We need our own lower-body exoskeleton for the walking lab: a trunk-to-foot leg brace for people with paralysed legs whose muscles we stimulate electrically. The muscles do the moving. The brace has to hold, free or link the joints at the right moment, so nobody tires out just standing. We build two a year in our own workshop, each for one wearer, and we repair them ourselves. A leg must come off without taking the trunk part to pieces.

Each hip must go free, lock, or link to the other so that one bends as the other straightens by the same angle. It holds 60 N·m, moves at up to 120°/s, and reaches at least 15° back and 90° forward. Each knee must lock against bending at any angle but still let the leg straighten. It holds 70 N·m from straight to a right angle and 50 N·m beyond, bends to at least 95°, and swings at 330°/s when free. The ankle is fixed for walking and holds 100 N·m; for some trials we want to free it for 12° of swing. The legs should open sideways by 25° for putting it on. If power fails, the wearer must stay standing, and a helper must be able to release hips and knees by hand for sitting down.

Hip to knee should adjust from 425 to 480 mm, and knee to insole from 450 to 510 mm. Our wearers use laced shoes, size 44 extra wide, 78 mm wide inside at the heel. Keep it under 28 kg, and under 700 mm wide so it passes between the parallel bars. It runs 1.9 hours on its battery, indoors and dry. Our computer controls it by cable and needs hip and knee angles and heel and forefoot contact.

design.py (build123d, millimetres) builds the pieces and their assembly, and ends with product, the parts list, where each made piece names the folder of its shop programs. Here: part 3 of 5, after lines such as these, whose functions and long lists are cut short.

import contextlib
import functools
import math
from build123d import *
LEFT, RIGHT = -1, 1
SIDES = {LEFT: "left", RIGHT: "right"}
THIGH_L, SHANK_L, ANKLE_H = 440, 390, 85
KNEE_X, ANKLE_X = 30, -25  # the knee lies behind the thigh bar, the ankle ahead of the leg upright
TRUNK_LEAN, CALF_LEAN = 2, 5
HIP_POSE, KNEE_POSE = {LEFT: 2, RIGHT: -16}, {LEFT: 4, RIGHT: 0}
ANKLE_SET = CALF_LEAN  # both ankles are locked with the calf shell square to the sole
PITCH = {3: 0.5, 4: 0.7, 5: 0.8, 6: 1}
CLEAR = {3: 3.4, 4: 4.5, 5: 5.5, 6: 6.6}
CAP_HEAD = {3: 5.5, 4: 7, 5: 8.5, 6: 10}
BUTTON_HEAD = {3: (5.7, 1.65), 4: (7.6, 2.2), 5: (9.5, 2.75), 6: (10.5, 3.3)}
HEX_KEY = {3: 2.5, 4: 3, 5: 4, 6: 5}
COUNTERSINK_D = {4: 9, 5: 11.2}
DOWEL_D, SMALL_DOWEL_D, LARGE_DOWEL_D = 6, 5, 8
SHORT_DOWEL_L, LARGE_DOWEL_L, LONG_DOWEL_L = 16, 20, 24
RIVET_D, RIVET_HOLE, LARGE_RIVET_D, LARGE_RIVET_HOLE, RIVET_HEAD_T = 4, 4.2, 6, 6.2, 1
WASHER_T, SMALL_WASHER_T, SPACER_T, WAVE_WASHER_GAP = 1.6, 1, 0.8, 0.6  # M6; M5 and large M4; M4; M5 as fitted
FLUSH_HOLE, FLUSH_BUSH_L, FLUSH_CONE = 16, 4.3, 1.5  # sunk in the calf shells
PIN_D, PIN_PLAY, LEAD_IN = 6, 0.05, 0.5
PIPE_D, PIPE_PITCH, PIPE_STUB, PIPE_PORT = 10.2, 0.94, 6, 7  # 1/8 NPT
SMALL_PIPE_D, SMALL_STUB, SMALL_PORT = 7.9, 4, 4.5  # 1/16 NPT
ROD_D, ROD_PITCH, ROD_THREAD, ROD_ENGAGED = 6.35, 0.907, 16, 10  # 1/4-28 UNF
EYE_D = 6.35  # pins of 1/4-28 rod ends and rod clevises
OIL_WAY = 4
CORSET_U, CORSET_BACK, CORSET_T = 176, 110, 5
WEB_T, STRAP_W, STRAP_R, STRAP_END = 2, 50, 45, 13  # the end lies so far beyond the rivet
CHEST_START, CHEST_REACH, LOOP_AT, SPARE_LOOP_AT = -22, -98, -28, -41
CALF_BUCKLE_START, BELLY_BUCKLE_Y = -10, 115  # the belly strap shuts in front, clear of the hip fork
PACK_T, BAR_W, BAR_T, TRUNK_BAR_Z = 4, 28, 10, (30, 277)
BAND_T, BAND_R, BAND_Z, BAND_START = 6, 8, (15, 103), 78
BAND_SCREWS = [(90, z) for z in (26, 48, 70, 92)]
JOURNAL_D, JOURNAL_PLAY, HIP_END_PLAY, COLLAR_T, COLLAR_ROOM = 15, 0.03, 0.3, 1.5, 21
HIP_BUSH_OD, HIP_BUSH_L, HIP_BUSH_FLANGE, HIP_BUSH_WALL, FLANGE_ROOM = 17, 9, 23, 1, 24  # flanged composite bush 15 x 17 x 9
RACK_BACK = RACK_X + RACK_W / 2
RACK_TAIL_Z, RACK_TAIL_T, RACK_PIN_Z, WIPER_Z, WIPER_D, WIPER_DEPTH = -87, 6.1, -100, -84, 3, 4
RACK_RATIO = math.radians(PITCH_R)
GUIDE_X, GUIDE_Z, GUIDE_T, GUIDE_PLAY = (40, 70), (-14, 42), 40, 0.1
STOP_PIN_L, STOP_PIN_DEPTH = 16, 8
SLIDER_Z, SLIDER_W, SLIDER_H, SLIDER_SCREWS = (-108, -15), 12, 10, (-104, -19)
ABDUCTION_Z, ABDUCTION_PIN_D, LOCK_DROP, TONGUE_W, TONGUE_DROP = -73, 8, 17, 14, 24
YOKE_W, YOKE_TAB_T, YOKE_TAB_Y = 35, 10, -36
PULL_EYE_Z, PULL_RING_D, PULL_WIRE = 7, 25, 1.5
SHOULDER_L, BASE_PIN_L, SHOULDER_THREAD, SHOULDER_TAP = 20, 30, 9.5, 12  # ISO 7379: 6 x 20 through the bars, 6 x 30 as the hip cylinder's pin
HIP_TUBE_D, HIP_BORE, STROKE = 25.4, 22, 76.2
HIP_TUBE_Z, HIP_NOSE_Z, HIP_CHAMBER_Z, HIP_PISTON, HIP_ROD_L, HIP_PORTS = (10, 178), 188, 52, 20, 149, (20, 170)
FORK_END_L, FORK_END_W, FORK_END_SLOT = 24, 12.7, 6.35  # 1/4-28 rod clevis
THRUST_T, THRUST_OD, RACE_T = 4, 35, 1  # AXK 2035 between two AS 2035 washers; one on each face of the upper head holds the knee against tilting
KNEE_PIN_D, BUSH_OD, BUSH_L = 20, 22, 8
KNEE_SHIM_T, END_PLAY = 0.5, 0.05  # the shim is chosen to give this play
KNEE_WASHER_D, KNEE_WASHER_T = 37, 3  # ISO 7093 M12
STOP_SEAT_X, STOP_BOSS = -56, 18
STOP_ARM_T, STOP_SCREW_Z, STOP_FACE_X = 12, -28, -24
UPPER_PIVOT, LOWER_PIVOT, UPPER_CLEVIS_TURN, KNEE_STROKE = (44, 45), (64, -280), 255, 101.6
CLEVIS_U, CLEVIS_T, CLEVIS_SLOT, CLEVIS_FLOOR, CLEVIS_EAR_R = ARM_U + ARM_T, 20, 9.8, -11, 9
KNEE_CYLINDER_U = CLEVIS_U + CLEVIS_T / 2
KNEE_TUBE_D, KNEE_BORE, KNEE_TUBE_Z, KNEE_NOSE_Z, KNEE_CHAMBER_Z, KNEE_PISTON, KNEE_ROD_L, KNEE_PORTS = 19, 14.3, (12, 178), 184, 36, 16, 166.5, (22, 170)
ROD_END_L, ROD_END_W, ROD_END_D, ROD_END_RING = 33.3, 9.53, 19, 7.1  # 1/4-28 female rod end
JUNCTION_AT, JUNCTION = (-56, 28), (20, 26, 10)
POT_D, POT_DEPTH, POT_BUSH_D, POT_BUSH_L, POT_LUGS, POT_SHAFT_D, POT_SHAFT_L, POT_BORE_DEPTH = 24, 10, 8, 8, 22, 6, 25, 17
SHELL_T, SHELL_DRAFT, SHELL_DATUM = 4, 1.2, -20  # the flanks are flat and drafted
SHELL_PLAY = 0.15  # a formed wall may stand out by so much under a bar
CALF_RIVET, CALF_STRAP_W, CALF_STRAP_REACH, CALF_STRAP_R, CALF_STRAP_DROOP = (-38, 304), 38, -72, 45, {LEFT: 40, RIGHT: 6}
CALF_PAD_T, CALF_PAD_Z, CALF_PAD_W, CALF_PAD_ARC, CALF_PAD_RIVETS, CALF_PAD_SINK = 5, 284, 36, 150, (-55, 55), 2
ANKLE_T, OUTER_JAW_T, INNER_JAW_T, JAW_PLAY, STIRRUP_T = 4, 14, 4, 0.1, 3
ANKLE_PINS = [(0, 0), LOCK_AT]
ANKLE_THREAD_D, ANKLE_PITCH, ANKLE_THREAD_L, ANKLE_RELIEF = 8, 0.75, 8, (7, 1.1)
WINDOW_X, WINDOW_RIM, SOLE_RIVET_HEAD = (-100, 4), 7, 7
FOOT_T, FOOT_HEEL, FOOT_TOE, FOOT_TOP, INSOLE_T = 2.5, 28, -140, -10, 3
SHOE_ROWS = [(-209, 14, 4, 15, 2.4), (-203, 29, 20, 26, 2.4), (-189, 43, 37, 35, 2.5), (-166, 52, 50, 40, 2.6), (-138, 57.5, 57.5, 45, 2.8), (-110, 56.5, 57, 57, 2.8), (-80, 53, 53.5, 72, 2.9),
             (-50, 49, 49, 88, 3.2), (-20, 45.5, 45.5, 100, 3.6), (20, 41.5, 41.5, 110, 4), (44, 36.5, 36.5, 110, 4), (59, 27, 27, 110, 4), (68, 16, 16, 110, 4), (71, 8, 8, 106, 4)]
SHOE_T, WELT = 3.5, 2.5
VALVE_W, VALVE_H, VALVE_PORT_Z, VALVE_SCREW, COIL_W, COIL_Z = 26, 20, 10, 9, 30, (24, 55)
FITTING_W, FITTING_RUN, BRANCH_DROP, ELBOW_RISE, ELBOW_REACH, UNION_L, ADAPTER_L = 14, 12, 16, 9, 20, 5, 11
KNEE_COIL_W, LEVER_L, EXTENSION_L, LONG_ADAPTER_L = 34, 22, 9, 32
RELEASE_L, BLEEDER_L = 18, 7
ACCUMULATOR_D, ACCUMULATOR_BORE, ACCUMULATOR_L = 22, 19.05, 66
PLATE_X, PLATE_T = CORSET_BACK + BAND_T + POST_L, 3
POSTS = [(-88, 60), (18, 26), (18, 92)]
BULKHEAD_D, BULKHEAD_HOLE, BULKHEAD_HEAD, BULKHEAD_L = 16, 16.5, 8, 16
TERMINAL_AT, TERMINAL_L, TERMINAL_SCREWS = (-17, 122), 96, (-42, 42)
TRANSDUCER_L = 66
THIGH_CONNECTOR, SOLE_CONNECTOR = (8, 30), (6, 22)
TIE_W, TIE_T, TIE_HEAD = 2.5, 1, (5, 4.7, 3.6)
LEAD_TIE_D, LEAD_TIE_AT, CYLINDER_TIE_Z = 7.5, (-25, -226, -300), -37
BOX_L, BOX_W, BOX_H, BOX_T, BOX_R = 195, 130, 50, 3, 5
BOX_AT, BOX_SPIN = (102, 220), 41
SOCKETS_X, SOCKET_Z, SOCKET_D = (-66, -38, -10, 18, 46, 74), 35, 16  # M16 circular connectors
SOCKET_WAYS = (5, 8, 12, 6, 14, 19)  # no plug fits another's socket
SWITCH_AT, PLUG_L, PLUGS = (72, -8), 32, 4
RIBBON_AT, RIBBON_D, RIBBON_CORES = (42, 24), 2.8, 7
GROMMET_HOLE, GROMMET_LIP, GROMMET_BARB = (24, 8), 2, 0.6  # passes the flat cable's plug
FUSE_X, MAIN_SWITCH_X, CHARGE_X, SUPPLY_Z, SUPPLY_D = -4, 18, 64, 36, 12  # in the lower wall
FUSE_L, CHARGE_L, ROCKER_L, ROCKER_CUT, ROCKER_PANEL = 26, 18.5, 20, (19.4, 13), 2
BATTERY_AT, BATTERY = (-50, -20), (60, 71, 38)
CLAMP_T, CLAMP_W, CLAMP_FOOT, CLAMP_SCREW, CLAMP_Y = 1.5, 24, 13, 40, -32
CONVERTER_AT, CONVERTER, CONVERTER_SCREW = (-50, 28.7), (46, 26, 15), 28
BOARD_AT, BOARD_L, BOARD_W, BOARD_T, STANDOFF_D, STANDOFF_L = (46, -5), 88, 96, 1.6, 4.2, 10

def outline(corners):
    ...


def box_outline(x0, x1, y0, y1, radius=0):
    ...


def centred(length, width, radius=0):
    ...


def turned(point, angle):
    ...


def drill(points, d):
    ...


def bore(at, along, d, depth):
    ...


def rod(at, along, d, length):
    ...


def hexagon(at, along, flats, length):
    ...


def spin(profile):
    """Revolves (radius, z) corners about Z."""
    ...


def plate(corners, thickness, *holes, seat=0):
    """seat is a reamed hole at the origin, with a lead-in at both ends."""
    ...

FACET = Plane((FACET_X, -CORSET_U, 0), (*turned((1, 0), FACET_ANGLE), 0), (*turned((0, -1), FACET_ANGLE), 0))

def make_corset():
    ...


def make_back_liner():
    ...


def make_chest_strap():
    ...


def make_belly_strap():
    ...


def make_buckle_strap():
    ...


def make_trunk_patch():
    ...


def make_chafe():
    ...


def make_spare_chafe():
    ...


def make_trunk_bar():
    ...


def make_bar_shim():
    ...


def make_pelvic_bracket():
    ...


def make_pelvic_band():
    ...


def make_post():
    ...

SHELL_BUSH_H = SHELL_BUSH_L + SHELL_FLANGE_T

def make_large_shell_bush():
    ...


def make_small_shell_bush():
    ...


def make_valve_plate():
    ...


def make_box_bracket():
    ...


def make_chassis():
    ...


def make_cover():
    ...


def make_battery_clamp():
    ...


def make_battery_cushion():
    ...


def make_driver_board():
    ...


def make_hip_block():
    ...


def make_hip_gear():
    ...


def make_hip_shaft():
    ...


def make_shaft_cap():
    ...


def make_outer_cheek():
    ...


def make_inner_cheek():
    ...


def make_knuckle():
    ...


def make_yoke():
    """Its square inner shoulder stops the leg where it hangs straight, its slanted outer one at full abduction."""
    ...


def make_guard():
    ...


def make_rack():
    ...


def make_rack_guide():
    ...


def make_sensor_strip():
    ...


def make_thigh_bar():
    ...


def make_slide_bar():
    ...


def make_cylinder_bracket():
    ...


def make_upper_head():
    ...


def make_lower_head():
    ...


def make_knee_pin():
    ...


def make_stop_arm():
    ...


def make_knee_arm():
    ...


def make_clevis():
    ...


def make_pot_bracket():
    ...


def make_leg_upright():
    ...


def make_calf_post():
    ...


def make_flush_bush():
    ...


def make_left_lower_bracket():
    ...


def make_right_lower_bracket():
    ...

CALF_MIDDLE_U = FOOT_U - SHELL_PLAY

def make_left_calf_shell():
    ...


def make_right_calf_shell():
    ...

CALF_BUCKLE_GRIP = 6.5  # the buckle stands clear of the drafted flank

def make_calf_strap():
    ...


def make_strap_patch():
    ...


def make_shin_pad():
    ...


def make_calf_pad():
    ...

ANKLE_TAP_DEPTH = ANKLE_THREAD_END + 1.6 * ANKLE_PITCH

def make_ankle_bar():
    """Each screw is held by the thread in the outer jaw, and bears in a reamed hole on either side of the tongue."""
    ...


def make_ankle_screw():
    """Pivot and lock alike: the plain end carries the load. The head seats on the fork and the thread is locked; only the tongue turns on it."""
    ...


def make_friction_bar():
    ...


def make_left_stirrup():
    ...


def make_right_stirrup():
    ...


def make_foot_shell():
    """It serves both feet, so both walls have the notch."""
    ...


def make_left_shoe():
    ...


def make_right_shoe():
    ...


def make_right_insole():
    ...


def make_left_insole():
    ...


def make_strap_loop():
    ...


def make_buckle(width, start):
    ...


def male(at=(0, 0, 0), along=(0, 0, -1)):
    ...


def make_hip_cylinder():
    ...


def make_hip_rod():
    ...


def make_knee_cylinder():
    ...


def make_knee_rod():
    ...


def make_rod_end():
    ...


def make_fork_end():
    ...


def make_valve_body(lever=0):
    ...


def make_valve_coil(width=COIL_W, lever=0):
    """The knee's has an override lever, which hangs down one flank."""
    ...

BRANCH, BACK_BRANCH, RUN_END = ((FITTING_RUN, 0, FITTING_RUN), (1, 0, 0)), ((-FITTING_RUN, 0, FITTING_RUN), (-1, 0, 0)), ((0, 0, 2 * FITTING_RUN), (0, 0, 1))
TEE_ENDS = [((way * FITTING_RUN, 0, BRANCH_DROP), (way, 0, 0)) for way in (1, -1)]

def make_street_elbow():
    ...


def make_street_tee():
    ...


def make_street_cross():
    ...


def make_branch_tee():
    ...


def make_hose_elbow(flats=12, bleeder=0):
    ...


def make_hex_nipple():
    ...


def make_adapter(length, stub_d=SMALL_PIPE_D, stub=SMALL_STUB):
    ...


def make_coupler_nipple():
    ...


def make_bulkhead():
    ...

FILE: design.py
def make_accumulator():
    with BuildPart() as part:
        r = ACCUMULATOR_D / 2
        spin([(0, 0), (7, 0), (7, 3), (r, 5), (r, ACCUMULATOR_L - 2), (r - 2, ACCUMULATOR_L), (6, ACCUMULATOR_L), (6, ACCUMULATOR_L + 8), (0, ACCUMULATOR_L + 8)])
        male()
        bore((0, 0, 8), (0, 0, 1), ACCUMULATOR_BORE, ACCUMULATOR_L - 12)
        bore((0, 0, 8), (0, 0, 1), ROD_D + 0.05, ACCUMULATOR_L)
        drill([(0, 0)], OIL_WAY)
    return part.part


def make_accumulator_piston():
    with BuildPart() as part:
        r, top = ACCUMULATOR_BORE / 2 - 0.025, ACCUMULATOR_L + 16
        spin([(0, 12), (r, 12), (r, 22), (8, 22), (8, ACCUMULATOR_L - 4), (6.5, ACCUMULATOR_L - 4), (6.5, 22), (ROD_D / 2, 22), (ROD_D / 2, top), (5, top), (5, top + 11), (4, top + 12), (0, top + 12)])
    return part.part


# ---------------------------------------------------------------- bought: sensors and electrics
def make_transducer():
    with BuildPart() as part:
        spin([(0, 0), (9.5, 0), (9.5, 22), (8, 22), (8, 26), (9, 26), (9, 48), (5, 58), (4, TRANSDUCER_L), (0, TRANSDUCER_L)])
        add(hexagon((0, 0, 0), (0, 0, 1), 19, 7))
        male()
        bore((0, 0, -PIPE_STUB), (0, 0, 1), OIL_WAY, 10)
    return part.part


def make_hip_sensor():
    with BuildPart() as part:
        extrude(outline(box_outline(-SLIDER_W / 2, SLIDER_W / 2, *SLIDER_Z, 1)), -SLIDER_H)
        extrude(outline(box_outline(-2.1, 2.1, SLIDER_Z[0] + 6, SLIDER_Z[1] - 6)).moved(Pos(Z=-SLIDER_H)), 2, mode=Mode.SUBTRACT)
        extrude(outline(box_outline(-4.1, 4.1, SLIDER_Z[0] + 6, SLIDER_Z[1] - 6)).moved(Pos(Z=2 - SLIDER_H)), 2.2, mode=Mode.SUBTRACT)
        for y in SLIDER_SCREWS:
            bore((0, y, 0), (0, 0, -1), 3, 5)
    return part.part


def make_hip_wiper():
    with BuildPart() as part:
        extrude(outline(box_outline(-4, 4, -3, 3)).moved(Pos(Z=2.1 - SLIDER_H)), 2)
        rod((0, 0, 2.1 - SLIDER_H), (0, 0, -1), WIPER_D - 0.1, GUIDE_X[1] - RACK_BACK - SLIDER_H + 5)
    return part.part


def make_knee_sensor():
    with BuildPart() as part:
        bore_r, r = POT_SHAFT_D / 2 + 0.03, POT_D / 2
        spin([(bore_r, -POT_BUSH_L), (POT_BUSH_D / 2, -POT_BUSH_L), (POT_BUSH_D / 2, 0), (r, 0), (r, POT_DEPTH, 0.8), (0, POT_DEPTH), (0, 2), (bore_r, 2)])
        extrude(outline(box_outline(-10, 10, 6, POT_LUGS, 1)).moved(Pos(Z=2)), 2)
    return part.part


def make_knee_sensor_shaft():
    with BuildPart() as part:
        rod((0, 0, 1.9), (0, 0, -1), POT_SHAFT_D - 0.02, POT_SHAFT_L + 1.9)
    return part.part

def make_terminal_strip():
    with BuildPart() as part:
        extrude(outline(box_outline(-TERMINAL_L / 2, TERMINAL_L / 2, -9, 9, 2)), 5)
        with GridLocations(6, 0, 12, 1):
            Box(4.5, 18, 13, align=(Align.CENTER, Align.CENTER, Align.MIN))
        drill([(x, 0) for x in TERMINAL_SCREWS], CLEAR[3])
    return part.part


def make_junction():
    return plate(box_outline(-JUNCTION[0] / 2, JUNCTION[0] / 2, -JUNCTION[1] / 2, JUNCTION[1] / 2, 2), JUNCTION[2])


def make_connector(d, length):
    """Plug and socket, mated, with a boot at each end."""
    with BuildPart() as part:
        half = [(0, length / 2), (d / 2 - 1.2, length / 2), (d / 2, length / 4), (d / 2, 0.4)]
        spin([*half, (d / 2 - 0.4, 0), *((r, -z) for r, z in half[::-1])])
    return part.part


def make_cable_tie(bundle):
    with BuildPart() as part:
        Cylinder(bundle / 2 + TIE_T, TIE_W)
        with Locations((bundle / 2 + TIE_HEAD[2] / 2 + TIE_T / 2, 0)):
            Box(TIE_HEAD[2], *TIE_HEAD[:2])
        Hole(bundle / 2)
    return part.part


def make_socket():
    with BuildPart() as part:
        spin([(0, -7.5), (8, -7.5), (8, -2.5), (9.5, -2.5), (9.5, 0), (8, 0), (8, 11.5), (6.6, 11.5), (6.6, 1), (0, 1)])
    return part.part


def make_plug():
    with BuildPart() as part:
        spin([(0, 1), (6.45, 1), (6.45, 11.5), (8, 11.5), (8, 6), (9.5, 6), (9.5, 16), (8.5, 16), (8.5, 24), (5.5, 28), (5, PLUG_L), (0, PLUG_L)])
    return part.part


def make_stop_switch():
    with BuildPart() as part:
        extrude(outline(box_outline(-6.5, 6.5, -4, 4)).moved(Pos(Z=-BOX_T)), -10)
        extrude(outline(box_outline(-5, 5, -0.4, 0.4)).moved(Pos(Z=-BOX_T - 10)), -5)
        spin([(0, -BOX_T), (3, -BOX_T), (3, 5), (1.35, 5), (1.6, 14), (0, 14.7)])
    return part.part


def make_main_switch():
    with BuildPart() as part:
        end, half = ROCKER_CUT[0] / 2 - 0.25, ROCKER_CUT[1] / 2 - 0.15
        extrude(centred(21, 15, 1), 2)
        extrude(centred(2 * end, 2 * half), -12.5)
        extrude(Plane.XZ * outline([(-8.3, 2), (8.3, 2), (8.3, 2.3), (0, 2.3), (-8.3, 5)]), 5.5, both=True)
        for way in (-1, 1):
            extrude(Plane.XZ * outline([(way * end, -ROCKER_PANEL - 0.05), (way * (end + 0.75), -ROCKER_PANEL - 0.05), (way * end, -8)]), 3, both=True)
        for x in (0, 7):
            extrude(Pos(x, 0, -12.5) * centred(0.8, 4.8), 12.5 - ROCKER_L)
    return part.part


def make_fuse_holder():
    with BuildPart() as part:
        r = SUPPLY_D / 2
        spin([(0, 6), (5.5, 6), (5.5, 2), (7.5, 2), (7.5, 0), (r, 0), (r, -10), (4.5, -10), (4.5, 4 - FUSE_L), (1.5, 4 - FUSE_L), (1.5, -FUSE_L), (0, -FUSE_L)])
        extrude(Pos(Z=6) * centred(8, 1), -1.5, mode=Mode.SUBTRACT)
    return part.part


def make_charging_socket():
    with BuildPart() as part:
        r = SUPPLY_D / 2
        spin([(0, 1), (1.2, 1), (1.2, -8), (3.15, -8), (3.15, 2), (6.9, 2), (6.9, 0), (r, 0), (r, -14), (0, -14)])
        for x in (-4, 0, 4):
            extrude(Pos(x, 0, -14) * centred(0.4, 2.2), 14 - CHARGE_L)
    return part.part


def make_grommet():
    with BuildPart() as part:
        (length, width), lip = GROMMET_HOLE, GROMMET_LIP
        extrude(centred(length + 2 * lip, width + 2 * lip, 2 + lip), lip)
        extrude(centred(length, width, 2), -BOX_T)
        extrude(Pos(Z=-BOX_T) * centred(length + 2 * GROMMET_BARB, width + 2 * GROMMET_BARB, 2 + GROMMET_BARB), -lip)
        extrude(centred(RIBBON_CORES * RIBBON_D + 0.4, RIBBON_D + 0.2, 1), 10, both=True, mode=Mode.SUBTRACT)
    return part.part


def make_battery():
    with BuildPart() as part:
        extrude(Plane.XZ * outline(box_outline(-BATTERY[0] / 2, BATTERY[0] / 2, 0, BATTERY[2], 3)), BATTERY[1] / 2, both=True)
    return part.part


def make_converter():
    with BuildPart() as part:
        extrude(outline(box_outline(-CONVERTER[0] / 2, CONVERTER[0] / 2, -CONVERTER[1] / 2, CONVERTER[1] / 2, 2)), CONVERTER[2])
        extrude(outline(box_outline(-CONVERTER_SCREW - 5, CONVERTER_SCREW + 5, -6, 6, 3)), CLAMP_T)
        drill([(-CONVERTER_SCREW, 0), (CONVERTER_SCREW, 0)], CLEAR[3])
    return part.part


# ---------------------------------------------------------------- bought: fasteners and bearings
def shank(d, length):
    return [(0, -length), (d / 2 - 0.12 * d, -length), (d / 2, 0.12 * d - length)]


def make_cap_screw(d, length):
    with BuildPart() as part:
        r = CAP_HEAD[d] / 2
        spin([*shank(d, length), (d / 2, 0), (r, 0), (r, 0.9 * d), (r - 0.1 * d, d), (0, d)])
        add(hexagon((0, 0, d), (0, 0, -1), HEX_KEY[d], 0.55 * d), mode=Mode.SUBTRACT)
    return part.part


def make_hexagon_screw(d, length):
    with BuildPart() as part:
        spin([*shank(d, length), (d / 2, 0), (0, 0)])
        add(hexagon((0, 0, 0), (0, 0, 1), CAP_HEAD[d], d - 2))
    return part.part


def make_button_screw(d, length):
    with BuildPart() as part:
        r, k = BUTTON_HEAD[d][0] / 2, BUTTON_HEAD[d][1]
        spin([*shank(d, length), (d / 2, 0), (r, 0), (r, 0.15 * k), (0.72 * r, k, 0.5 * r), (0, k)])
        add(hexagon((0, 0, k), (0, 0, -1), HEX_KEY[d] * 0.8, 0.6 * k), mode=Mode.SUBTRACT)
    return part.part


def make_countersunk_screw(d, length):
    with BuildPart() as part:
        spin([*shank(d, length), (d / 2, (d - COUNTERSINK_D[d]) / 2), (COUNTERSINK_D[d] / 2, 0), (0, 0)])
        add(hexagon((0, 0, 0), (0, 0, -1), HEX_KEY[d - 1], 0.44 * d), mode=Mode.SUBTRACT)
    return part.part


def make_shoulder_screw(length):
    with BuildPart() as part:
        r = PIN_D / 2 - 0.015
        spin([*shank(5, SHOULDER_THREAD), (2.5, 0), (r, 0), (r, length), (5, length), (5, length + 4.5), (0, length + 4.5)])
        add(hexagon((0, 0, length + 4.5), (0, 0, -1), 3, 2.4), mode=Mode.SUBTRACT)
    return part.part


def make_set_screw(d, length):
    with BuildPart() as part:
        spin([*shank(d, length), (d / 2, 0), (0, 0)])
        add(hexagon((0, 0, 0), (0, 0, -1), d / 2, 0.4 * d), mode=Mode.SUBTRACT)
    return part.part


def make_knob():
    with BuildPart() as part:
        spin([(2.5, 0), (6, 0), (6, 3), (11, 3), (11, 11, 4), (0, 11), (0, SHOULDER_THREAD), (2.5, SHOULDER_THREAD)])
    return part.part


def make_nut(d, flats, height, collar=0):
    with BuildPart() as part:
        add(hexagon((0, 0, 0), (0, 0, 1), flats, height))
        if collar:
            rod((0, 0, height), (0, 0, 1), flats - 0.5, collar)
        drill([(0, 0)], d)
    return part.part


def make_ring(d, outside, height, corner=0):
    with BuildPart() as part:
        spin(box_outline(d / 2, outside / 2, 0, height, corner))
    return part.part


def make_dowel(d, length):
    with BuildPart() as part:
        spin([(0, 0), (d / 2 - 0.5, 0), (d / 2, 0.5), (d / 2, length - 0.5), (d / 2 - 0.5, length), (0, length)])
    return part.part


def make_clevis_pin(d, grip, groove):
    with BuildPart() as part:
        r, a, b = (d - PIN_PLAY) / 2, -grip - 0.1, -grip - 0.85
        spin([(0, 2), (d / 2 + 1.5, 2), (d / 2 + 2, 1.5), (d / 2 + 2, 0), (r, 0), (r, a), (groove / 2, a), (groove / 2, b), (r, b), (r, b - 1), (r - 0.5, b - 1.5), (0, b - 1.5)])
    return part.part


def make_e_clip(groove, outside):
    with BuildPart() as part:
        spin(box_outline(groove / 2, outside / 2, 0, 0.7))
        extrude(outline([(0, -0.42 * groove), (outside, -0.6 * groove), (outside, 0.6 * groove), (0, 0.42 * groove)]), 0.7, mode=Mode.SUBTRACT)
    return part.part


def make_lock_pin():
    with BuildPart() as part:
        r = (PIN_D - PIN_PLAY) / 2
        spin([(0, -YOKE_W - 4), (r - 1, -YOKE_W - 4), (r, -YOKE_W - 3), (r, 0), (5, 0), (5, 2), (0, 2)])
        extrude(Plane.XZ * outline([(-3, 2), (3, 2), (3, PULL_EYE_Z + 3, 3), (-3, PULL_EYE_Z + 3, 3)]), 1.75, both=True)
        bore((0, -2, PULL_EYE_Z), (0, 1, 0), PULL_WIRE + 1, 4)
    return part.part


def make_pull_ring():
    with BuildPart() as part:
        with Locations((PULL_RING_D / 2 + 0.45, 0, PULL_EYE_Z)):
            Torus(PULL_RING_D / 2, PULL_WIRE / 2)
    return part.part


def make_hip_bush():
    with BuildPart() as part:
        r, top, end = JOURNAL_D / 2, HIP_BUSH_WALL, HIP_BUSH_WALL - HIP_BUSH_L
        spin([(r, top), (HIP_BUSH_FLANGE / 2, top), (HIP_BUSH_FLANGE / 2, 0), (HIP_BUSH_OD / 2, 0), (HIP_BUSH_OD / 2, end + 0.6), (HIP_BUSH_OD / 2 - 0.2, end), (r, end)])
    return part.part


def make_rivet(grip, d=RIVET_D):
    """The end toward the wearer is set flat."""
    with BuildPart() as part:
        r, head, dome = d / 2, 0.875 * d, 0.6 * d
        spin([(0, dome), (r, dome, r), (head, 0), (r, 0), (r, -grip), (head, -grip), (head, -grip - RIVET_HEAD_T, RIVET_HEAD_T / 2), (0, -grip - RIVET_HEAD_T)])
    return part.part


def make_sole_rivet():
    """Both ends lie flush."""
    with BuildPart() as part:
        r, head, grip, cone = RIVET_HOLE / 2, SOLE_RIVET_HEAD / 2, STIRRUP_T + FOOT_T, (SOLE_RIVET_HEAD - RIVET_HOLE) / 2
        spin([(0, 0), (head, 0), (r, -cone), (r, cone - grip), (head, -grip), (0, -grip)])
    return part.part


# ---------------------------------------------------------------- the pieces
ALUMINIUM, SHEET_ALUMINIUM, ALLOY_STEEL, MILD_STEEL, STAINLESS = "aluminium 6061-T6", "aluminium 5052-H32", "alloy steel 42CrMo4", "mild steel S235", "stainless steel 304"
HARD_ALUMINIUM, BRONZE = "aluminium 7075-T6", "phosphor bronze"
PIECES = {}


def made(name, maker, material, finish, **more):
    PIECES[name] = (maker, {"folder": maker.__name__[5:], "material": material, "finish": finish, **more})


def bought(name, maker, sold_as, material=None, finish=None, grams=None, threads=None, **more):
    facts = {"material": material, "finish": finish, "grams": grams, "threads": threads}
    PIECES[name] = (maker, {"bought": sold_as, **{k: v for k, v in facts.items() if v}, **more})


def thread(is_male, d, pitch, start, way, length):
    return {"male": is_male, "d": d, "pitch": pitch, "from": list(start), "to": list(Vector(start) + Vector(way) * length)}


def port(at, way):
    return thread(False, PIPE_D, PIPE_PITCH, at, -Vector(way), PIPE_PORT)


STUB = thread(True, PIPE_D, PIPE_PITCH, (0, 0, 0), (0, 0, -1), PIPE_STUB)
SMALL_THREAD = thread(True, SMALL_PIPE_D, PIPE_PITCH, (0, 0, 0), (0, 0, -1), SMALL_STUB)
ROD_TIP = thread(True, ROD_D, ROD_PITCH, (0, 0, 0), (0, 0, -1), ROD_THREAD)
SUPPLY_THREAD = thread(True, SUPPLY_D, 1, (0, 0, 0), (0, 0, -1), 10)
VALVE_THREADS = [port((way * VALVE_W / 2, 0, VALVE_PORT_Z), (way, 0, 0)) for way in (-1, 1)] + [thread(False, 4, PITCH[4], (0, way * VALVE_SCREW, 0), (0, 0, 1), 8) for way in (-1, 1)]

made("Corset", make_corset, "ABS", "#1c1e28 plastic")
made("Back liner", make_back_liner, "foam", "#26272e foam")
made("Chest strap", make_chest_strap, "fabric", "#dcdad2 fabric")
made("Belly strap", make_belly_strap, "fabric", "#e6e4dc fabric")
made("Buckle strap", make_buckle_strap, "fabric", "#e6e4dc fabric")
made("Trunk strap patch", make_trunk_patch, "fabric", "#e6e4dc fabric")
made("Chafe", make_chafe, "fabric", "#e8e6e2 fabric")
made("Spare chafe", make_spare_chafe, "fabric", "#22242c fabric")
made("Trunk bar", make_trunk_bar, ALUMINIUM, "aluminium")
made("Bar shim", make_bar_shim, ALUMINIUM, "aluminium")
made("Pelvic bracket", make_pelvic_bracket, ALLOY_STEEL, "zinc steel")
made("Pelvic band", make_pelvic_band, MILD_STEEL, "zinc steel")
made("Post", make_post, ALUMINIUM, "aluminium")
made("Large shell bush", make_large_shell_bush, ALUMINIUM, "aluminium")
made("Small shell bush", make_small_shell_bush, ALUMINIUM, "aluminium")
made("Flush bush", make_flush_bush, ALUMINIUM, "aluminium")
made("Valve plate", make_valve_plate, ALUMINIUM, "black anodised aluminium")
made("Box bracket", make_box_bracket, SHEET_ALUMINIUM, "#62676e anodised aluminium")
made("Box chassis", make_chassis, SHEET_ALUMINIUM, "aluminium")
made("Box cover", make_cover, "ABS", "#dedcd3 plastic")
made("Battery clamp", make_battery_clamp, SHEET_ALUMINIUM, "aluminium")
made("Battery cushion", make_battery_cushion, "foam", "black foam")
made("Valve driver board", make_driver_board, "FR4", "green")
made("Hip block", make_hip_block, HARD_ALUMINIUM, "aluminium")
made("Hip gear", make_hip_gear, ALLOY_STEEL, "blackened steel")
made("Hip shaft", make_hip_shaft, ALLOY_STEEL, "blackened steel")
made("Shaft cap", make_shaft_cap, STAINLESS, "stainless steel")
made("Outer cheek", make_outer_cheek, ALLOY_STEEL, "#62666f steel")
made("Inner cheek", make_inner_cheek, ALLOY_STEEL, "#62666f steel")
made("Knuckle", make_knuckle, ALLOY_STEEL, "#62666f steel")
made("Abduction yoke", make_yoke, ALLOY_STEEL, "#7c7e88 steel")
made("Hip guard", make_guard, ALUMINIUM, "aluminium")
made("Rack", make_rack, ALLOY_STEEL, "steel")
made("Rack guide", make_rack_guide, BRONZE, "bronze")
made("Sensor strip", make_sensor_strip, SHEET_ALUMINIUM, "aluminium")
made("Thigh bar", make_thigh_bar, ALUMINIUM, "aluminium")
made("Slide bar", make_slide_bar, ALUMINIUM, "aluminium")
made("Cylinder bracket", make_cylinder_bracket, ALUMINIUM, "aluminium")
made("Upper knee head", make_upper_head, ALLOY_STEEL, "zinc steel")
made("Lower knee head", make_lower_head, ALLOY_STEEL, "zinc steel")
made("Knee pin", make_knee_pin, ALLOY_STEEL, "steel")
made("Extension stop arm", make_stop_arm, ALLOY_STEEL, "blackened steel", threads=[thread(False, 6, PITCH[6], (STOP_SEAT_X, STOP_SCREW_Z, STOP_ARM_T / 2), (1, 0, 0), STOP_BOSS)])
made("Knee arm", make_knee_arm, ALUMINIUM, "aluminium")
made("Clevis", make_clevis, MILD_STEEL, "zinc steel")
made("Potentiometer bracket", make_pot_bracket, SHEET_ALUMINIUM, "aluminium")
made("Leg upright", make_leg_upright, ALUMINIUM, "aluminium")
made("Calf post", make_calf_post, ALUMINIUM, "aluminium")
made("Left lower bracket", make_left_lower_bracket, ALUMINIUM, "aluminium")
made("Right lower bracket", make_right_lower_bracket, ALUMINIUM, "aluminium")
made("Left calf shell", make_left_calf_shell, "PP", "#dddbd3 plastic")
made("Right calf shell", make_right_calf_shell, "PP", "#dddbd3 plastic")
made("Calf strap", make_calf_strap, "fabric", "#56606a fabric")
made("Strap patch", make_strap_patch, "fabric", "#56606a fabric")
made("Shin pad", make_shin_pad, "felt", "#b39a78 felt")
made("Calf pad", make_calf_pad, "felt", "#c8ad86 felt")
made("Ankle bar", make_ankle_bar, ALLOY_STEEL, "zinc steel", threads=[thread(False, ANKLE_THREAD_D, ANKLE_PITCH, (*p, OUTER_JAW_T), (0, 0, -1), ANKLE_TAP_DEPTH) for p in ANKLE_PINS])
made("Left stirrup", make_left_stirrup, ALLOY_STEEL, "zinc steel")
made("Right stirrup", make_right_stirrup, ALLOY_STEEL, "zinc steel")
made("Ankle friction bar", make_friction_bar, MILD_STEEL, "#55565e steel")
made("Ankle screw, thread lock", make_ankle_screw, ALLOY_STEEL, "zinc steel", threads=[thread(True, ANKLE_THREAD_D, ANKLE_PITCH, (0, 0, -ANKLE_RELIEF[1]), (0, 0, -1), ANKLE_THREAD_L)])
made("Foot shell", make_foot_shell, "PP", "#dddbd3 plastic")

HIP_CYLINDER = "double-acting brass hydraulic cylinder, 22 mm bore, 76.2 mm stroke, 6.35 mm rod, 138 bar"
KNEE_CYLINDER = "double-acting brass hydraulic cylinder, 14.3 mm bore, 101.6 mm stroke, 6.35 mm rod, 138 bar"
SHUT_VALVE, OPEN_VALVE = (f"2/2 solenoid poppet valve, normally {state}, 1/8 NPT, 21 MPa, 12 V DC 7 W" for state in ("closed", "open"))
RELEASE_VALVE = SHUT_VALVE + ", with override lever"
KNEE_VALVE = RELEASE_VALVE + " and free reverse flow"
LOCK_PIN, THRUST_BEARING = "ball detent pin 6 x 35 with pull ring", "needle thrust bearing AXK 2035 with two washers AS 2035, 20 x 35 x 4"
ACCUMULATOR = "single-acting spring cylinder as accumulator, 19.05 mm bore, 25.4 mm stroke"
SLIDER, POT = "linear position potentiometer 10k, 75 mm travel", "rotary potentiometer 10k linear, 24 mm body, M8 bush, 6 mm shaft"
bought("Left shoe", make_left_shoe, "laced leather shoe, size 44 extra wide, left", "leather", "#16181f leather", 430)
bought("Right shoe", make_right_shoe, "laced leather shoe, size 44 extra wide, right", "leather", "#16181f leather", 430)
for side, maker in (("left", make_left_insole), ("right", make_right_insole)):
    bought(f"{side.title()} sensor insole", maker, f"insole with heel and forefoot force-sensitive resistors and a flat tail at its outer edge, {side}", "foam", "black foam", 25)
bought("Strap loop", make_strap_loop, "strap loop for 50 mm webbing", "acetal", "white plastic", 3)
bought("Trunk buckle", lambda: make_buckle(STRAP_W, CHEST_START), "cam buckle for 50 mm webbing, 1.5 kN, with rivet tab", "zinc", "nickel", 45)
bought("Calf buckle", lambda: make_buckle(CALF_STRAP_W, CALF_BUCKLE_START), "cam buckle for 38 mm webbing, 1 kN, with rivet tab", "zinc", "#2a2c33 paint", 32)
bought("Hip cylinder", make_hip_cylinder, HIP_CYLINDER, "brass", "brass", 390, [port((0, HIP_TUBE_D / 2, z), (0, 1, 0)) for z in HIP_PORTS])
bought("Hip cylinder rod", make_hip_rod, HIP_CYLINDER, "stainless steel", "chrome", 85, [ROD_TIP])
bought("Knee cylinder", make_knee_cylinder, KNEE_CYLINDER, "brass", "brass", 200, [thread(False, SMALL_PIPE_D, PIPE_PITCH, (KNEE_TUBE_D / 2, 0, -z), (-1, 0, 0), SMALL_PORT) for z in KNEE_PORTS])
bought("Knee cylinder rod", make_knee_rod, KNEE_CYLINDER, "stainless steel", "chrome", 59, [ROD_TIP])
bought("Rod end", make_rod_end, "female spherical rod end 1/4-28, bore 6.35, ball 9.53 wide", "steel", "zinc steel", 25, [thread(False, ROD_D, ROD_PITCH, (0, 0, -ROD_END_L), (0, 0, 1), 12)])
bought("Rod fork end", make_fork_end, "rod clevis 1/4-28 for a 6.35 mm pin", "steel", "zinc steel", 16, [thread(False, ROD_D, ROD_PITCH, (0, 0, -FORK_END_L), (0, 0, 1), 12)])
bought("Jam nut", lambda: make_nut(ROD_D, 11, 3), "jam nut 1/4-28", "steel", "zinc steel", 2, [thread(False, ROD_D, ROD_PITCH, (0, 0, 0), (0, 0, 1), 3)])
bought("Lock valve", make_valve_body, SHUT_VALVE, "aluminium", "black anodised aluminium", 75, VALVE_THREADS)
bought("Lock valve coil", make_valve_coil, SHUT_VALVE, "copper", "#d8202c plastic", 105)
bought("Release valve", lambda: make_valve_body(RELEASE_L), RELEASE_VALVE, "aluminium", "black anodised aluminium", 80, VALVE_THREADS)
bought("Release valve coil", make_valve_coil, RELEASE_VALVE, "copper", "#d8202c plastic", 105)
bought("Knee valve", make_valve_body, KNEE_VALVE, "aluminium", "black anodised aluminium", 75, VALVE_THREADS)
bought("Knee valve coil", lambda: make_valve_coil(KNEE_COIL_W, LEVER_L), KNEE_VALVE, "copper", "#d8202c plastic", 130)
bought("Cross valve", make_valve_body, OPEN_VALVE, "aluminium", "black anodised aluminium", 75, VALVE_THREADS)
bought("Cross valve coil", make_valve_coil, OPEN_VALVE, "copper", "#d8202c plastic", 105)
bought("Accumulator", make_accumulator, ACCUMULATOR, "stainless steel", "stainless steel", 70, [STUB])
bought("Accumulator piston", make_accumulator_piston, ACCUMULATOR, "stainless steel", "steel", 35)
bought("Street elbow", make_street_elbow, "street elbow 1/8 NPT", "brass", "brass", 20, [STUB, port(*BRANCH)])
bought("Street tee", make_street_tee, "street tee 1/8 NPT", "brass", "brass", 26, [STUB, port(*BRANCH), port(*RUN_END)])
bought("Street cross", make_street_cross, "street cross 1/8 NPT", "brass", "brass", 32, [STUB, port(*BRANCH), port(*BACK_BRANCH), port(*RUN_END)])
bought("Branch tee", make_branch_tee, "male branch tee 1/8 NPT", "brass", "brass", 28, [STUB, *(port(*end) for end in TEE_ENDS)])
bought("Hose elbow", make_hose_elbow, "swivel elbow 1/8 NPT with screw-on end for 6.35 mm braided hose, 210 bar", "brass", "brass", 22, [STUB])
bought("Large hose elbow", lambda: make_hose_elbow(13), "swivel elbow 1/8 NPT with screw-on end for 8 mm braided hose, 210 bar", "brass", "brass", 25, [STUB])
bought("Bleed elbow", lambda: make_hose_elbow(13, BLEEDER_L), "swivel elbow 1/8 NPT with bleed screw and screw-on end for 8 mm braided hose, 210 bar", "brass", "brass", 28, [STUB])
bought("Hex nipple", make_hex_nipple, "hexagon nipple 1/8 NPT", "brass", "brass", 10, [STUB, thread(True, PIPE_D, PIPE_PITCH, (0, 0, UNION_L), (0, 0, 1), PIPE_STUB)])
bought("Port adapter", lambda: make_adapter(ADAPTER_L), "adapter 1/16 NPT male to 1/8 NPT female", "stainless steel", "stainless steel", 10, [SMALL_THREAD, port((0, 0, ADAPTER_L), (0, 0, 1))])
bought("Long port adapter", lambda: make_adapter(LONG_ADAPTER_L), "long adapter 1/16 NPT male to 1/8 NPT female", "stainless steel", "stainless steel", 20,
       [SMALL_THREAD, port((0, 0, LONG_ADAPTER_L), (0, 0, 1))])
bought("Pipe extension", lambda: make_adapter(EXTENSION_L, PIPE_D, PIPE_STUB), "extension 1/8 NPT male to female", "brass", "brass", 10, [STUB, port((0, 0, EXTENSION_L), (0, 0, 1))])
bought("Quick-release nipple", make_coupler_nipple, "self-sealing quick-release nipple 1/8 NPT", "brass", "brass", 30, [STUB])
bought("Bulkhead coupling", make_bulkhead, "bulkhead coupling 1/8 NPT, M16x1", "brass", "brass", 35,
       [thread(True, BULKHEAD_D, 1, (0, 0, 0), (0, 0, -1), BULKHEAD_L), port((0, 0, BULKHEAD_HEAD), (0, 0, 1)), port((0, 0, -BULKHEAD_L), (0, 0, -1))])
bought("Panel nut", lambda: make_nut(16, 19, 3), "panel nut M16x1", "brass", "nickel", 3, [thread(False, 16, 1, (0, 0, 0), (0, 0, 1), 3)])
bought("Pressure transducer", make_transducer, "pressure transducer 0 to 160 bar, 5 V, 1/8 NPT, with plug", "stainless steel", "stainless steel", 75, [STUB])
bought("Hip potentiometer", make_hip_sensor, SLIDER, "steel", "#33343a plastic", 14, [thread(False, 3, PITCH[3], (0, y, 0), (0, 0, -1), 5) for y in SLIDER_SCREWS])
bought("Hip potentiometer wiper", make_hip_wiper, SLIDER, "acetal", "black plastic", 1)
bought("Knee potentiometer", make_knee_sensor, POT, "steel", "black plastic", 20, [thread(True, POT_BUSH_D, 0.75, (0, 0, 0), (0, 0, -1), POT_BUSH_L)])
bought("Knee potentiometer shaft", make_knee_sensor_shaft, POT, "aluminium", "aluminium", 2.2)
bought("Terminal strip", make_terminal_strip, "terminal strip, 12 double ways, 10 A", "PA6", "#7f8c74 plastic", 40)
bought("Knee junction", make_junction, "keyed in-line connector, 8 ways, 2 A, on an adhesive base", "PA6", "#eceae4 plastic", 6)
bought("Thigh connector", lambda: make_connector(*THIGH_CONNECTOR), "keyed in-line plug and socket, 8 ways, 2 A", "PA6", "black plastic", 3)
bought("Insole connector", lambda: make_connector(*SOLE_CONNECTOR), "keyed in-line plug and socket, 3 ways, 1 A", "PA6", "black plastic", 1)
for name, bundle in (("Lead tie", LEAD_TIE_D), ("Cylinder tie", KNEE_TUBE_D)):
    bought(name, functools.partial(make_cable_tie, bundle), "cable tie 2.5 x 100, nylon, 80 N", "PA6", "white plastic", 0.3, flexible=True)
for k, ways in enumerate(SOCKET_WAYS):
    bought(f"Harness socket, {ways}-way", make_socket, f"M16 panel socket, keyed, {ways} contacts, 3 A each", "zinc", "nickel", 12, [thread(True, SOCKET_D, 1, (0, 0, 0), (0, 0, 1), 11.5)])
    if k < PLUGS:
        bought(f"Harness plug, {ways}-way", make_plug, f"M16 cable plug, keyed, {ways} contacts, 3 A each, with boot", "zinc", "#24252b plastic", 24,
               [thread(False, SOCKET_D, 1, (0, 0, 6), (0, 0, 1), 5.5)])
bought("Emergency stop switch", make_stop_switch, "latching toggle switch 6 A, cuts the valve supply", "steel", "nickel", 6, [thread(True, 6, 0.75, (0, 0, -BOX_T), (0, 0, 1), BOX_T + 5)])
bought("Switch nut", lambda: make_nut(6, 8, 1.6), "panel nut M6x0.75", "brass", "nickel", 0.4, [thread(False, 6, 0.75, (0, 0, 0), (0, 0, 1), 1.6)])
bought("Main switch", make_main_switch, "rectangular rocker switch 21 x 15, cut-out 19.2 x 13, 1-pole, 10 A", "PA6", "black plastic", 4)
bought("Battery fuse", make_fuse_holder, "panel fuse holder 5 x 20, M12, with a slow 10 A fuse", "PA6", "black plastic", 6, [SUPPLY_THREAD])
bought("Charging socket", make_charging_socket, "charging socket for a 5.5 x 2.5 barrel plug, M12, 5 A", "PA6", "black plastic", 2.6, [SUPPLY_THREAD])
bought("Small panel nut", lambda: make_nut(SUPPLY_D, 14, 4.3), "panel nut M12x1", "brass", "nickel", 2, [thread(False, SUPPLY_D, 1, (0, 0, 0), (0, 0, 1), 4.3)])
bought("Flat cable grommet", make_grommet, "split strain-relief grommet for flat cable 20 x 2.8, hole 24 x 8, 3 mm panel", "rubber", "#8d968a rubber", 2, flexible=True)
bought("Battery", make_battery, "lithium-ion battery pack 7.2 V 6.6 Ah 47.5 Wh with protection circuit and thermistor", "ABS", "black plastic", 300)
bought("Boost converter", make_converter, "potted boost converter, 5 to 11 V in, 12 V 5 A out", "aluminium", "black anodised aluminium", 45)
bought("Hip bush", make_hip_bush, "flanged composite bush 15 x 17 x 9, flange 23, steel back with bronze and PTFE lining", "steel", "tin-plated steel", 4.8)
bought("Knee bush", lambda: make_ring(KNEE_PIN_D, BUSH_OD, BUSH_L, 0.2), "composite bush 20 x 22 x 8, steel back with bronze and PTFE lining", "steel", "tin-plated steel", 4.2)
bought("Knee thrust bearing", lambda: make_ring(KNEE_PIN_D + 0.05, THRUST_OD, THRUST_T - RACE_T - 0.02), THRUST_BEARING, "steel", "steel", 10)
bought("Knee thrust race", lambda: make_ring(KNEE_PIN_D + 0.05, THRUST_OD, RACE_T), THRUST_BEARING, "steel", "steel", 5)
bought("Knee shim", lambda: make_ring(KNEE_PIN_D + 0.05, THRUST_OD, KNEE_SHIM_T), "laminated steel shim 20 x 35, peeled to size, 0.5 nominal", "steel", "steel", 2.5)
bought("Knee washer", lambda: make_ring(13, KNEE_WASHER_D, KNEE_WASHER_T), "large washer ISO 7093 M12, 300 HV", "steel", "zinc steel", 22)
bought("Knee nut, thread lock", lambda: make_nut(12, 18, 6), "ISO4035 M12x1")
bought("Potentiometer nut", lambda: make_nut(POT_BUSH_D, 11, 2.5), "panel nut M8x0.75", "brass", "nickel", 1.5, [thread(False, POT_BUSH_D, 0.75, (0, 0, 0), (0, 0, 1), 2.5)])
bought("Stop nut", lambda: make_nut(6, 10, 3), "ISO4035 M6")
bought("Lock nut", lambda: make_nut(5, 8, 4.7, 1.5), "ISO7040 M5")
bought("Bar washer", lambda: make_ring(6.4, 18, WASHER_T), "large washer ISO 7093 M6", "steel", "zinc steel", 3)
bought("Copper washer", lambda: make_ring(6.4, 14, WASHER_T), "rivet washer 6.4 x 14 x 1.6, copper", "copper", "copper", 1.7)
bought("Chafe washer", lambda: make_ring(4.3, 12, SMALL_WASHER_T), "large washer ISO 7093 M4", "steel", "zinc steel", 0.8)
bought("Spacer washer", lambda: make_ring(4.3, 9, SPACER_T), "ISO7089 M4")
bought("Friction washer", lambda: make_ring(5.3, 10, SMALL_WASHER_T), "ISO7089 M5")
bought("Wave washer", lambda: make_ring(5.3, 10, 0.5), "DIN137 M5")
bought("Knob washer", lambda: make_ring(6.4, 12, WASHER_T), "ISO7089 M6")
bought("Standoff", lambda: make_ring(3, STANDOFF_D, STANDOFF_L), f"STANDOFF M3x{STANDOFF_L}")
bought("Gear dowel", lambda: make_dowel(DOWEL_D, 28), "ISO2338 6x28")
bought("Fork dowel", lambda: make_dowel(DOWEL_D, 50), "ISO2338 6x50")
for name, d, length, grams in (("Guard dowel", SMALL_DOWEL_D, SHORT_DOWEL_L, 2.5), ("Short dowel", DOWEL_D, SHORT_DOWEL_L, 3.5), ("Long dowel", DOWEL_D, LONG_DOWEL_L, 5.3),
                               ("Stop dowel", LARGE_DOWEL_D, LARGE_DOWEL_L, 7.9), ("Rack stop pin", DOWEL_D, STOP_PIN_L, 3.5)):
    bought(name, functools.partial(make_dowel, d, length), f"hardened dowel pin {d} m6 x {length}, steel, ISO 8734", "steel", "steel", grams)
for name, length, grams in (("Shoulder screw, thread lock", BASE_PIN_L, 10), ("Length screw, nylon patch", SHOULDER_L, 8)):
    bought(name, functools.partial(make_shoulder_screw, length), f"shoulder screw 6 x {length}, M5, ISO 7379, 12.9, plain and oiled", "steel", "steel", grams,
           [thread(True, 5, PITCH[5], (0, 0, 0), (0, 0, -1), SHOULDER_THREAD)])
bought("Set screw, thread lock", lambda: make_set_screw(3, 3), "ISO4026 M3x3")
bought("Length knob", make_knob, "knurled thumb nut M5, closed", "steel", "#c9bdb0 plastic", 8, [thread(False, 5, PITCH[5], (0, 0, 0), (0, 0, 1), SHOULDER_THREAD)])
bought("Abduction pin", lambda: make_clevis_pin(ABDUCTION_PIN_D, 28, 6), "grooved clevis pin 8 x 28", "steel", "zinc steel", 14)
bought("Rack pin", lambda: make_clevis_pin(EYE_D, FORK_END_W, 5), "grooved clevis pin 6.35 x 12.7", "steel", "zinc steel", 4)
bought("Clevis pin", lambda: make_clevis_pin(EYE_D, CLEVIS_T, 5), "grooved clevis pin 6.35 x 20", "steel", "zinc steel", 6)

bought("Large E-clip", lambda: make_e_clip(6, 12), "DIN6799 6")
bought("E-clip", lambda: make_e_clip(5, 11), "DIN6799 5")
bought("Abduction lock pin", make_lock_pin, LOCK_PIN, "stainless steel", "stainless steel", 12.6)
bought("Pull ring", make_pull_ring, LOCK_PIN, "stainless steel", "stainless steel", 1)
for name, d, grip, metal in (("Anchor rivet", LARGE_RIVET_D, SHELL_T + 2 * WEB_T + WASHER_T, "copper"), ("Buckle rivet", LARGE_RIVET_D, CALF_BUCKLE_GRIP, "copper"),
                             ("Chest rivet", LARGE_RIVET_D, CORSET_T + 2 * WEB_T + WASHER_T, "copper"), ("Chest buckle rivet", LARGE_RIVET_D, CORSET_T + WEB_T, "aluminium"),
                             ("Belly rivet", LARGE_RIVET_D, CORSET_T + 2 * WEB_T + WASHER_T, "aluminium"), ("Strap rivet", LARGE_RIVET_D, 3 * WEB_T + WASHER_T, "aluminium"),
                             ("Pad rivet", RIVET_D, SHELL_T + CALF_PAD_T - CALF_PAD_SINK, "aluminium"), ("Bright rivet", RIVET_D, CORSET_T + WEB_T + SMALL_WASHER_T, "aluminium"),
                             ("Bar rivet", RIVET_D, ANKLE_T + SPACER_T + SHELL_PLAY + SHELL_T, "aluminium")):
    bought(name, functools.partial(make_rivet, grip, d), f"round-head solid rivet {d} x {2 * math.ceil(grip / 2 + 1)}, DIN 660, {metal}", metal, metal, set=True)
bought("Sole rivet", make_sole_rivet, "countersunk solid rivet 4 x 8, 90 degrees, copper", "copper", "copper", set=True)
SCREW_KINDS = {"Cap": (make_cap_screw, "ISO4762", "zinc steel"), "Button": (make_button_screw, "ISO7380", "zinc steel"), "Hexagon": (make_hexagon_screw, "ISO4017", "zinc steel"),
               "Countersunk": (make_countersunk_screw, "ISO10642", "blackened steel")}


# ---------------------------------------------------------------- frames
ANKLE_DROP = -turned((KNEE_X, -THIGH_L), -TRUNK_LEAN - HIP_POSE[LEFT])[1] - turned((ANKLE_X, -SHANK_L), KNEE_POSE[LEFT] - TRUNK_LEAN - HIP_POSE[LEFT])[1]
HEEL_DROP = -turned((SHOE_ROWS[-1][0] + WELT, -ANKLE_H), KNEE_POSE[LEFT] - TRUNK_LEAN - HIP_POSE[LEFT] - ANKLE_SET)[1]
TRUNK = Pos(Z=HEEL_DROP + ANKLE_DROP) * Rot(Y=TRUNK_LEAN)
THIGH = {s: TRUNK * Rot(Y=HIP_POSE[s]) for s in SIDES}
KNEE = {s: THIGH[s] * Pos(KNEE_X, 0, -THIGH_L) for s in SIDES}
SHANK = {s: KNEE[s] * Rot(Y=-KNEE_POSE[s]) for s in SIDES}
CALF = {s: SHANK[s] * Pos(ANKLE_X, s * CALF_MIDDLE_U, -SHANK_L) * Rot(Y=CALF_LEAN) for s in SIDES}
FOOT = {s: SHANK[s] * Pos(ANKLE_X, s * CALF_MIDDLE_U, -SHANK_L) * Rot(Y=ANKLE_SET) for s in SIDES}
RACK = {s: THIGH[s] * Pos(Z=RACK_RATIO * HIP_POSE[s]) for s in SIDES}
BOX = TRUNK * FACET.location * Pos(*BOX_AT, PACK_T) * Rot(Z=BOX_SPIN)
REAR, FRONT = (TRUNK * Plane((x, 0, 0), (0, way, 0), (way, 0, 0)).location for x, way in ((PLATE_X + PLATE_T, 1), (PLATE_X, -1)))
UP, DOWN, BACK, AHEAD = (0, 0, 1), (0, 0, -1), (1, 0, 0), (-1, 0, 0)
FLIP = Rot(X=180)


def at(frame, *point):
    return (frame * Pos(*point)).position


def way(frame, direction):
    return at(frame, *direction) - frame.position


def facing(point, z_dir, x_dir=None):
    return (Plane(point, x_dir, z_dir) if x_dir else Plane(point, z_dir=z_dir)).location


def outward(s, u, x=0, z=0):
    return facing((x, s * u, z), (0, s, 0), (-s, 0, 0))


def inward(s, u, x=0, z=0):
    return outward(-s, -u, x, z)


def flat(s, u, thickness, x=0, z=0):
    """A plate from u outward; the same piece serves both sides."""
    return facing((x, -u if s == LEFT else u + thickness, z), (0, -1, 0), BACK)


def strap_seat(s, u):
    """Faces outward, with its X backward on either side."""
    return facing((0, s * u, 0), (0, s, 0), BACK)


SUPPLY = {name: BOX * outward(LEFT, BOX_W / 2, x, SUPPLY_Z) for name, x in (("fuse", FUSE_X), ("main switch", MAIN_SWITCH_X), ("charging socket", CHARGE_X))}
SOCKETS = [BOX * facing((x, BOX_W / 2 - BOX_T, SOCKET_Z), (0, 1, 0), BACK) for x in SOCKETS_X]


def knee_cylinder(s):
    """Frame of the knee cylinder at its upper pin, and the distance to its lower one."""
    x, z = turned(LOWER_PIVOT, KNEE_POSE[s])
    dx, dz = x - UPPER_PIVOT[0], z - UPPER_PIVOT[1]
    return KNEE[s] * Pos(UPPER_PIVOT[0], s * KNEE_CYLINDER_U, UPPER_PIVOT[1]) * Rot(Y=-math.degrees(math.atan2(dx, -dz))), math.hypot(dx, dz)


# ---------------------------------------------------------------- placing, in the order of assembly
OWNERS, ENDS, POLES = {0: "cross", **SIDES}, ("blind", "rod"), {-1: "minus", 1: "plus"}
PATCH = "nylon patch"
PLACES, BODIES, JOINS, STEPS, NAMED, OUTLETS = {}, {"trunk": []}, [], [[]], {}, {}


def copy_of(piece, body, place):
    PLACES.setdefault(piece, []).append(place)
    name = f"{piece}-{len(PLACES[piece])}"
    BODIES.setdefault(body, []).append(name)
    return name


def step(names, source, travel, then=None):
    """What is put in comes along source; then is a move that leads it on to the outside."""
    moves = {"from": list(source), "travel": travel} if then is None else {"path": [list(Vector(source).normalized() * travel), list(then)]}
    STEPS[-1].append({"put": list(names), **(moves if STEPS[-1] else {})})


def put(piece, body, place, source=None, travel=60, then=None):
    """One copy; it comes along its own Z unless another way is given."""
    name = copy_of(piece, body, place)
    step([name], way(place, UP) if source is None else source, travel, then)
    return name


def lace(piece, body, place):
    """A strap is threaded through its buckle, a tie through its head."""
    name = copy_of(piece, body, place)
    STEPS[-1].append({"put": [name], "in_place": "threaded"})
    return name


def put_unit(parts, source=None, travel=60):
    names = [copy_of(*part) for part in parts]
    step(names, way(parts[0][2], UP) if source is None else source, travel)
    return names


@contextlib.contextmanager
def group(name, source, travel=80):
    STEPS.append([])
    yield
    steps = STEPS.pop()
    STEPS[-1].append({"group": name, "steps": steps})
    STEPS[-1].append({"put": ["@" + name], **({"from": list(source), "travel": travel} if any("put" in s for s in STEPS[-1]) else {})})


def screws(kind, d, length, body, places, more=3, then=None, lock="thread lock"):
    """Near plastics, which liquid thread lock cracks, screws have a nylon patch."""
    piece, (maker, standard, finish) = f"{kind} screw M{d}x{length}" + (f", {lock}" if lock else ""), SCREW_KINDS[kind]
    bought(piece, functools.partial(maker, d, length), f"{standard} M{d}x{length}", finish=finish)
    names = [copy_of(piece, body, place) for place in places]
    step(names, way(places[0], UP), length + more, then)
    return names


def shell_screws(d, length, body, seats):
    """A bush and a screw for each seat, which lies on the metal that carries the shell."""
    for seat in seats:
        put("Large shell bush" if d == 5 else "Small shell bush", body, seat, travel=SHELL_BUSH_H + 2)
    screws("Countersunk", d, length, body, [seat * Pos(Z=SHELL_BUSH_H) for seat in seats], lock=PATCH)


def flush_screws(length, body, seats):
    """The same where the shell is not lined: bush and screw end level with its inside."""
    for seat in seats:
        put("Flush bush", body, seat, travel=FLUSH_BUSH_L + 2)
    screws("Countersunk", 5, length, body, [seat * Pos(Z=FLUSH_BUSH_L) for seat in seats], lock=PATCH)


def dowels(piece, body, places, seated_in):
    JOINS.extend([put(piece, body, place, travel=LONG_DOWEL_L + 6), seated_in, "press"] for place in places)


def fitting(piece, body, place, outlet=None):
    """Screws a fitting into a port; a hose fitting's mouth is kept under the name outlet, and an elbow is turned toward its hose."""
    place = place * Rot(Z=ELBOW_TURNS.get(outlet, 0))
    if piece == "Hose elbow" and any(kind == HIP_HOSE and outlet in ends for kind, *ends, _ in ROUTES):
        piece = "Large hose elbow"
    name = put(piece, body, place, travel=PIPE_STUB + 3)
    if outlet:
        OUTLETS[outlet] = (body, place * facing((ELBOW_REACH, 0, ELBOW_RISE), BACK))
    return name


def port_of(place, end, toward):
    """The place of what is screwed into a fitting's port, with its X along toward."""
    return place * facing(*end, toward)


def pin_and_clip(pin, clip, grip, body, place):
    name = put(pin, body, place, travel=grip + 5)
    seat = place * Pos(Z=-grip - 0.825)
    JOINS.append([put(clip, body, seat, way(seat, AHEAD), 12), name, "snap"])


def rivet(piece, body, place, *layers):
    name = put(piece, body, place, travel=15)
    JOINS.extend([name, layer, "stake"] for layer in layers)


def washer_rivet(piece, washer, body, place, *layers, washer_t=WASHER_T):
    rivet(piece, body, place * Pos(Z=washer_t), put(washer, body, place, travel=10), *layers)


def valve(piece, body, place, source=None, travel=60, coil_turn=0):
    return put_unit([(piece, body, place), (piece + " coil", body, place * Rot(Z=coil_turn))], source, travel)


def accumulator(body, place):
    put_unit([("Accumulator", body, place), ("Accumulator piston", body, place)], travel=PIPE_STUB + 3)


def pelvic_frame():
    with group("pelvic frame", way(TRUNK, BACK), 200):
        put("Pelvic band", "trunk", TRUNK)
        for s in SIDES:
            put("Pelvic bracket", "trunk", TRUNK * flat(s, CORSET_U, PACK_T), (0, s, 0))
            screws("Button", 5, 20, "trunk", [TRUNK * outward(s, CORSET_U + PACK_T, *p) for p in BAND_SCREWS], lock=None)
            for p in BAND_SCREWS:
                put("Lock nut", "trunk", TRUNK * inward(s, CORSET_U - BAND_T, *p), travel=12)
        put("Post", "trunk", TRUNK * facing((CORSET_BACK + BAND_T, *POSTS[0]), BACK))
        screws("Button", 5, 16, "trunk", [TRUNK * facing((CORSET_BACK, *POSTS[0]), AHEAD)], lock=PATCH)
    for p in POSTS[1:]:
        put("Post", "trunk", TRUNK * facing((CORSET_BACK + BAND_T, *p), BACK))
        shell_screws(5, 20, "trunk", [TRUNK * facing((CORSET_BACK, *p), AHEAD)])
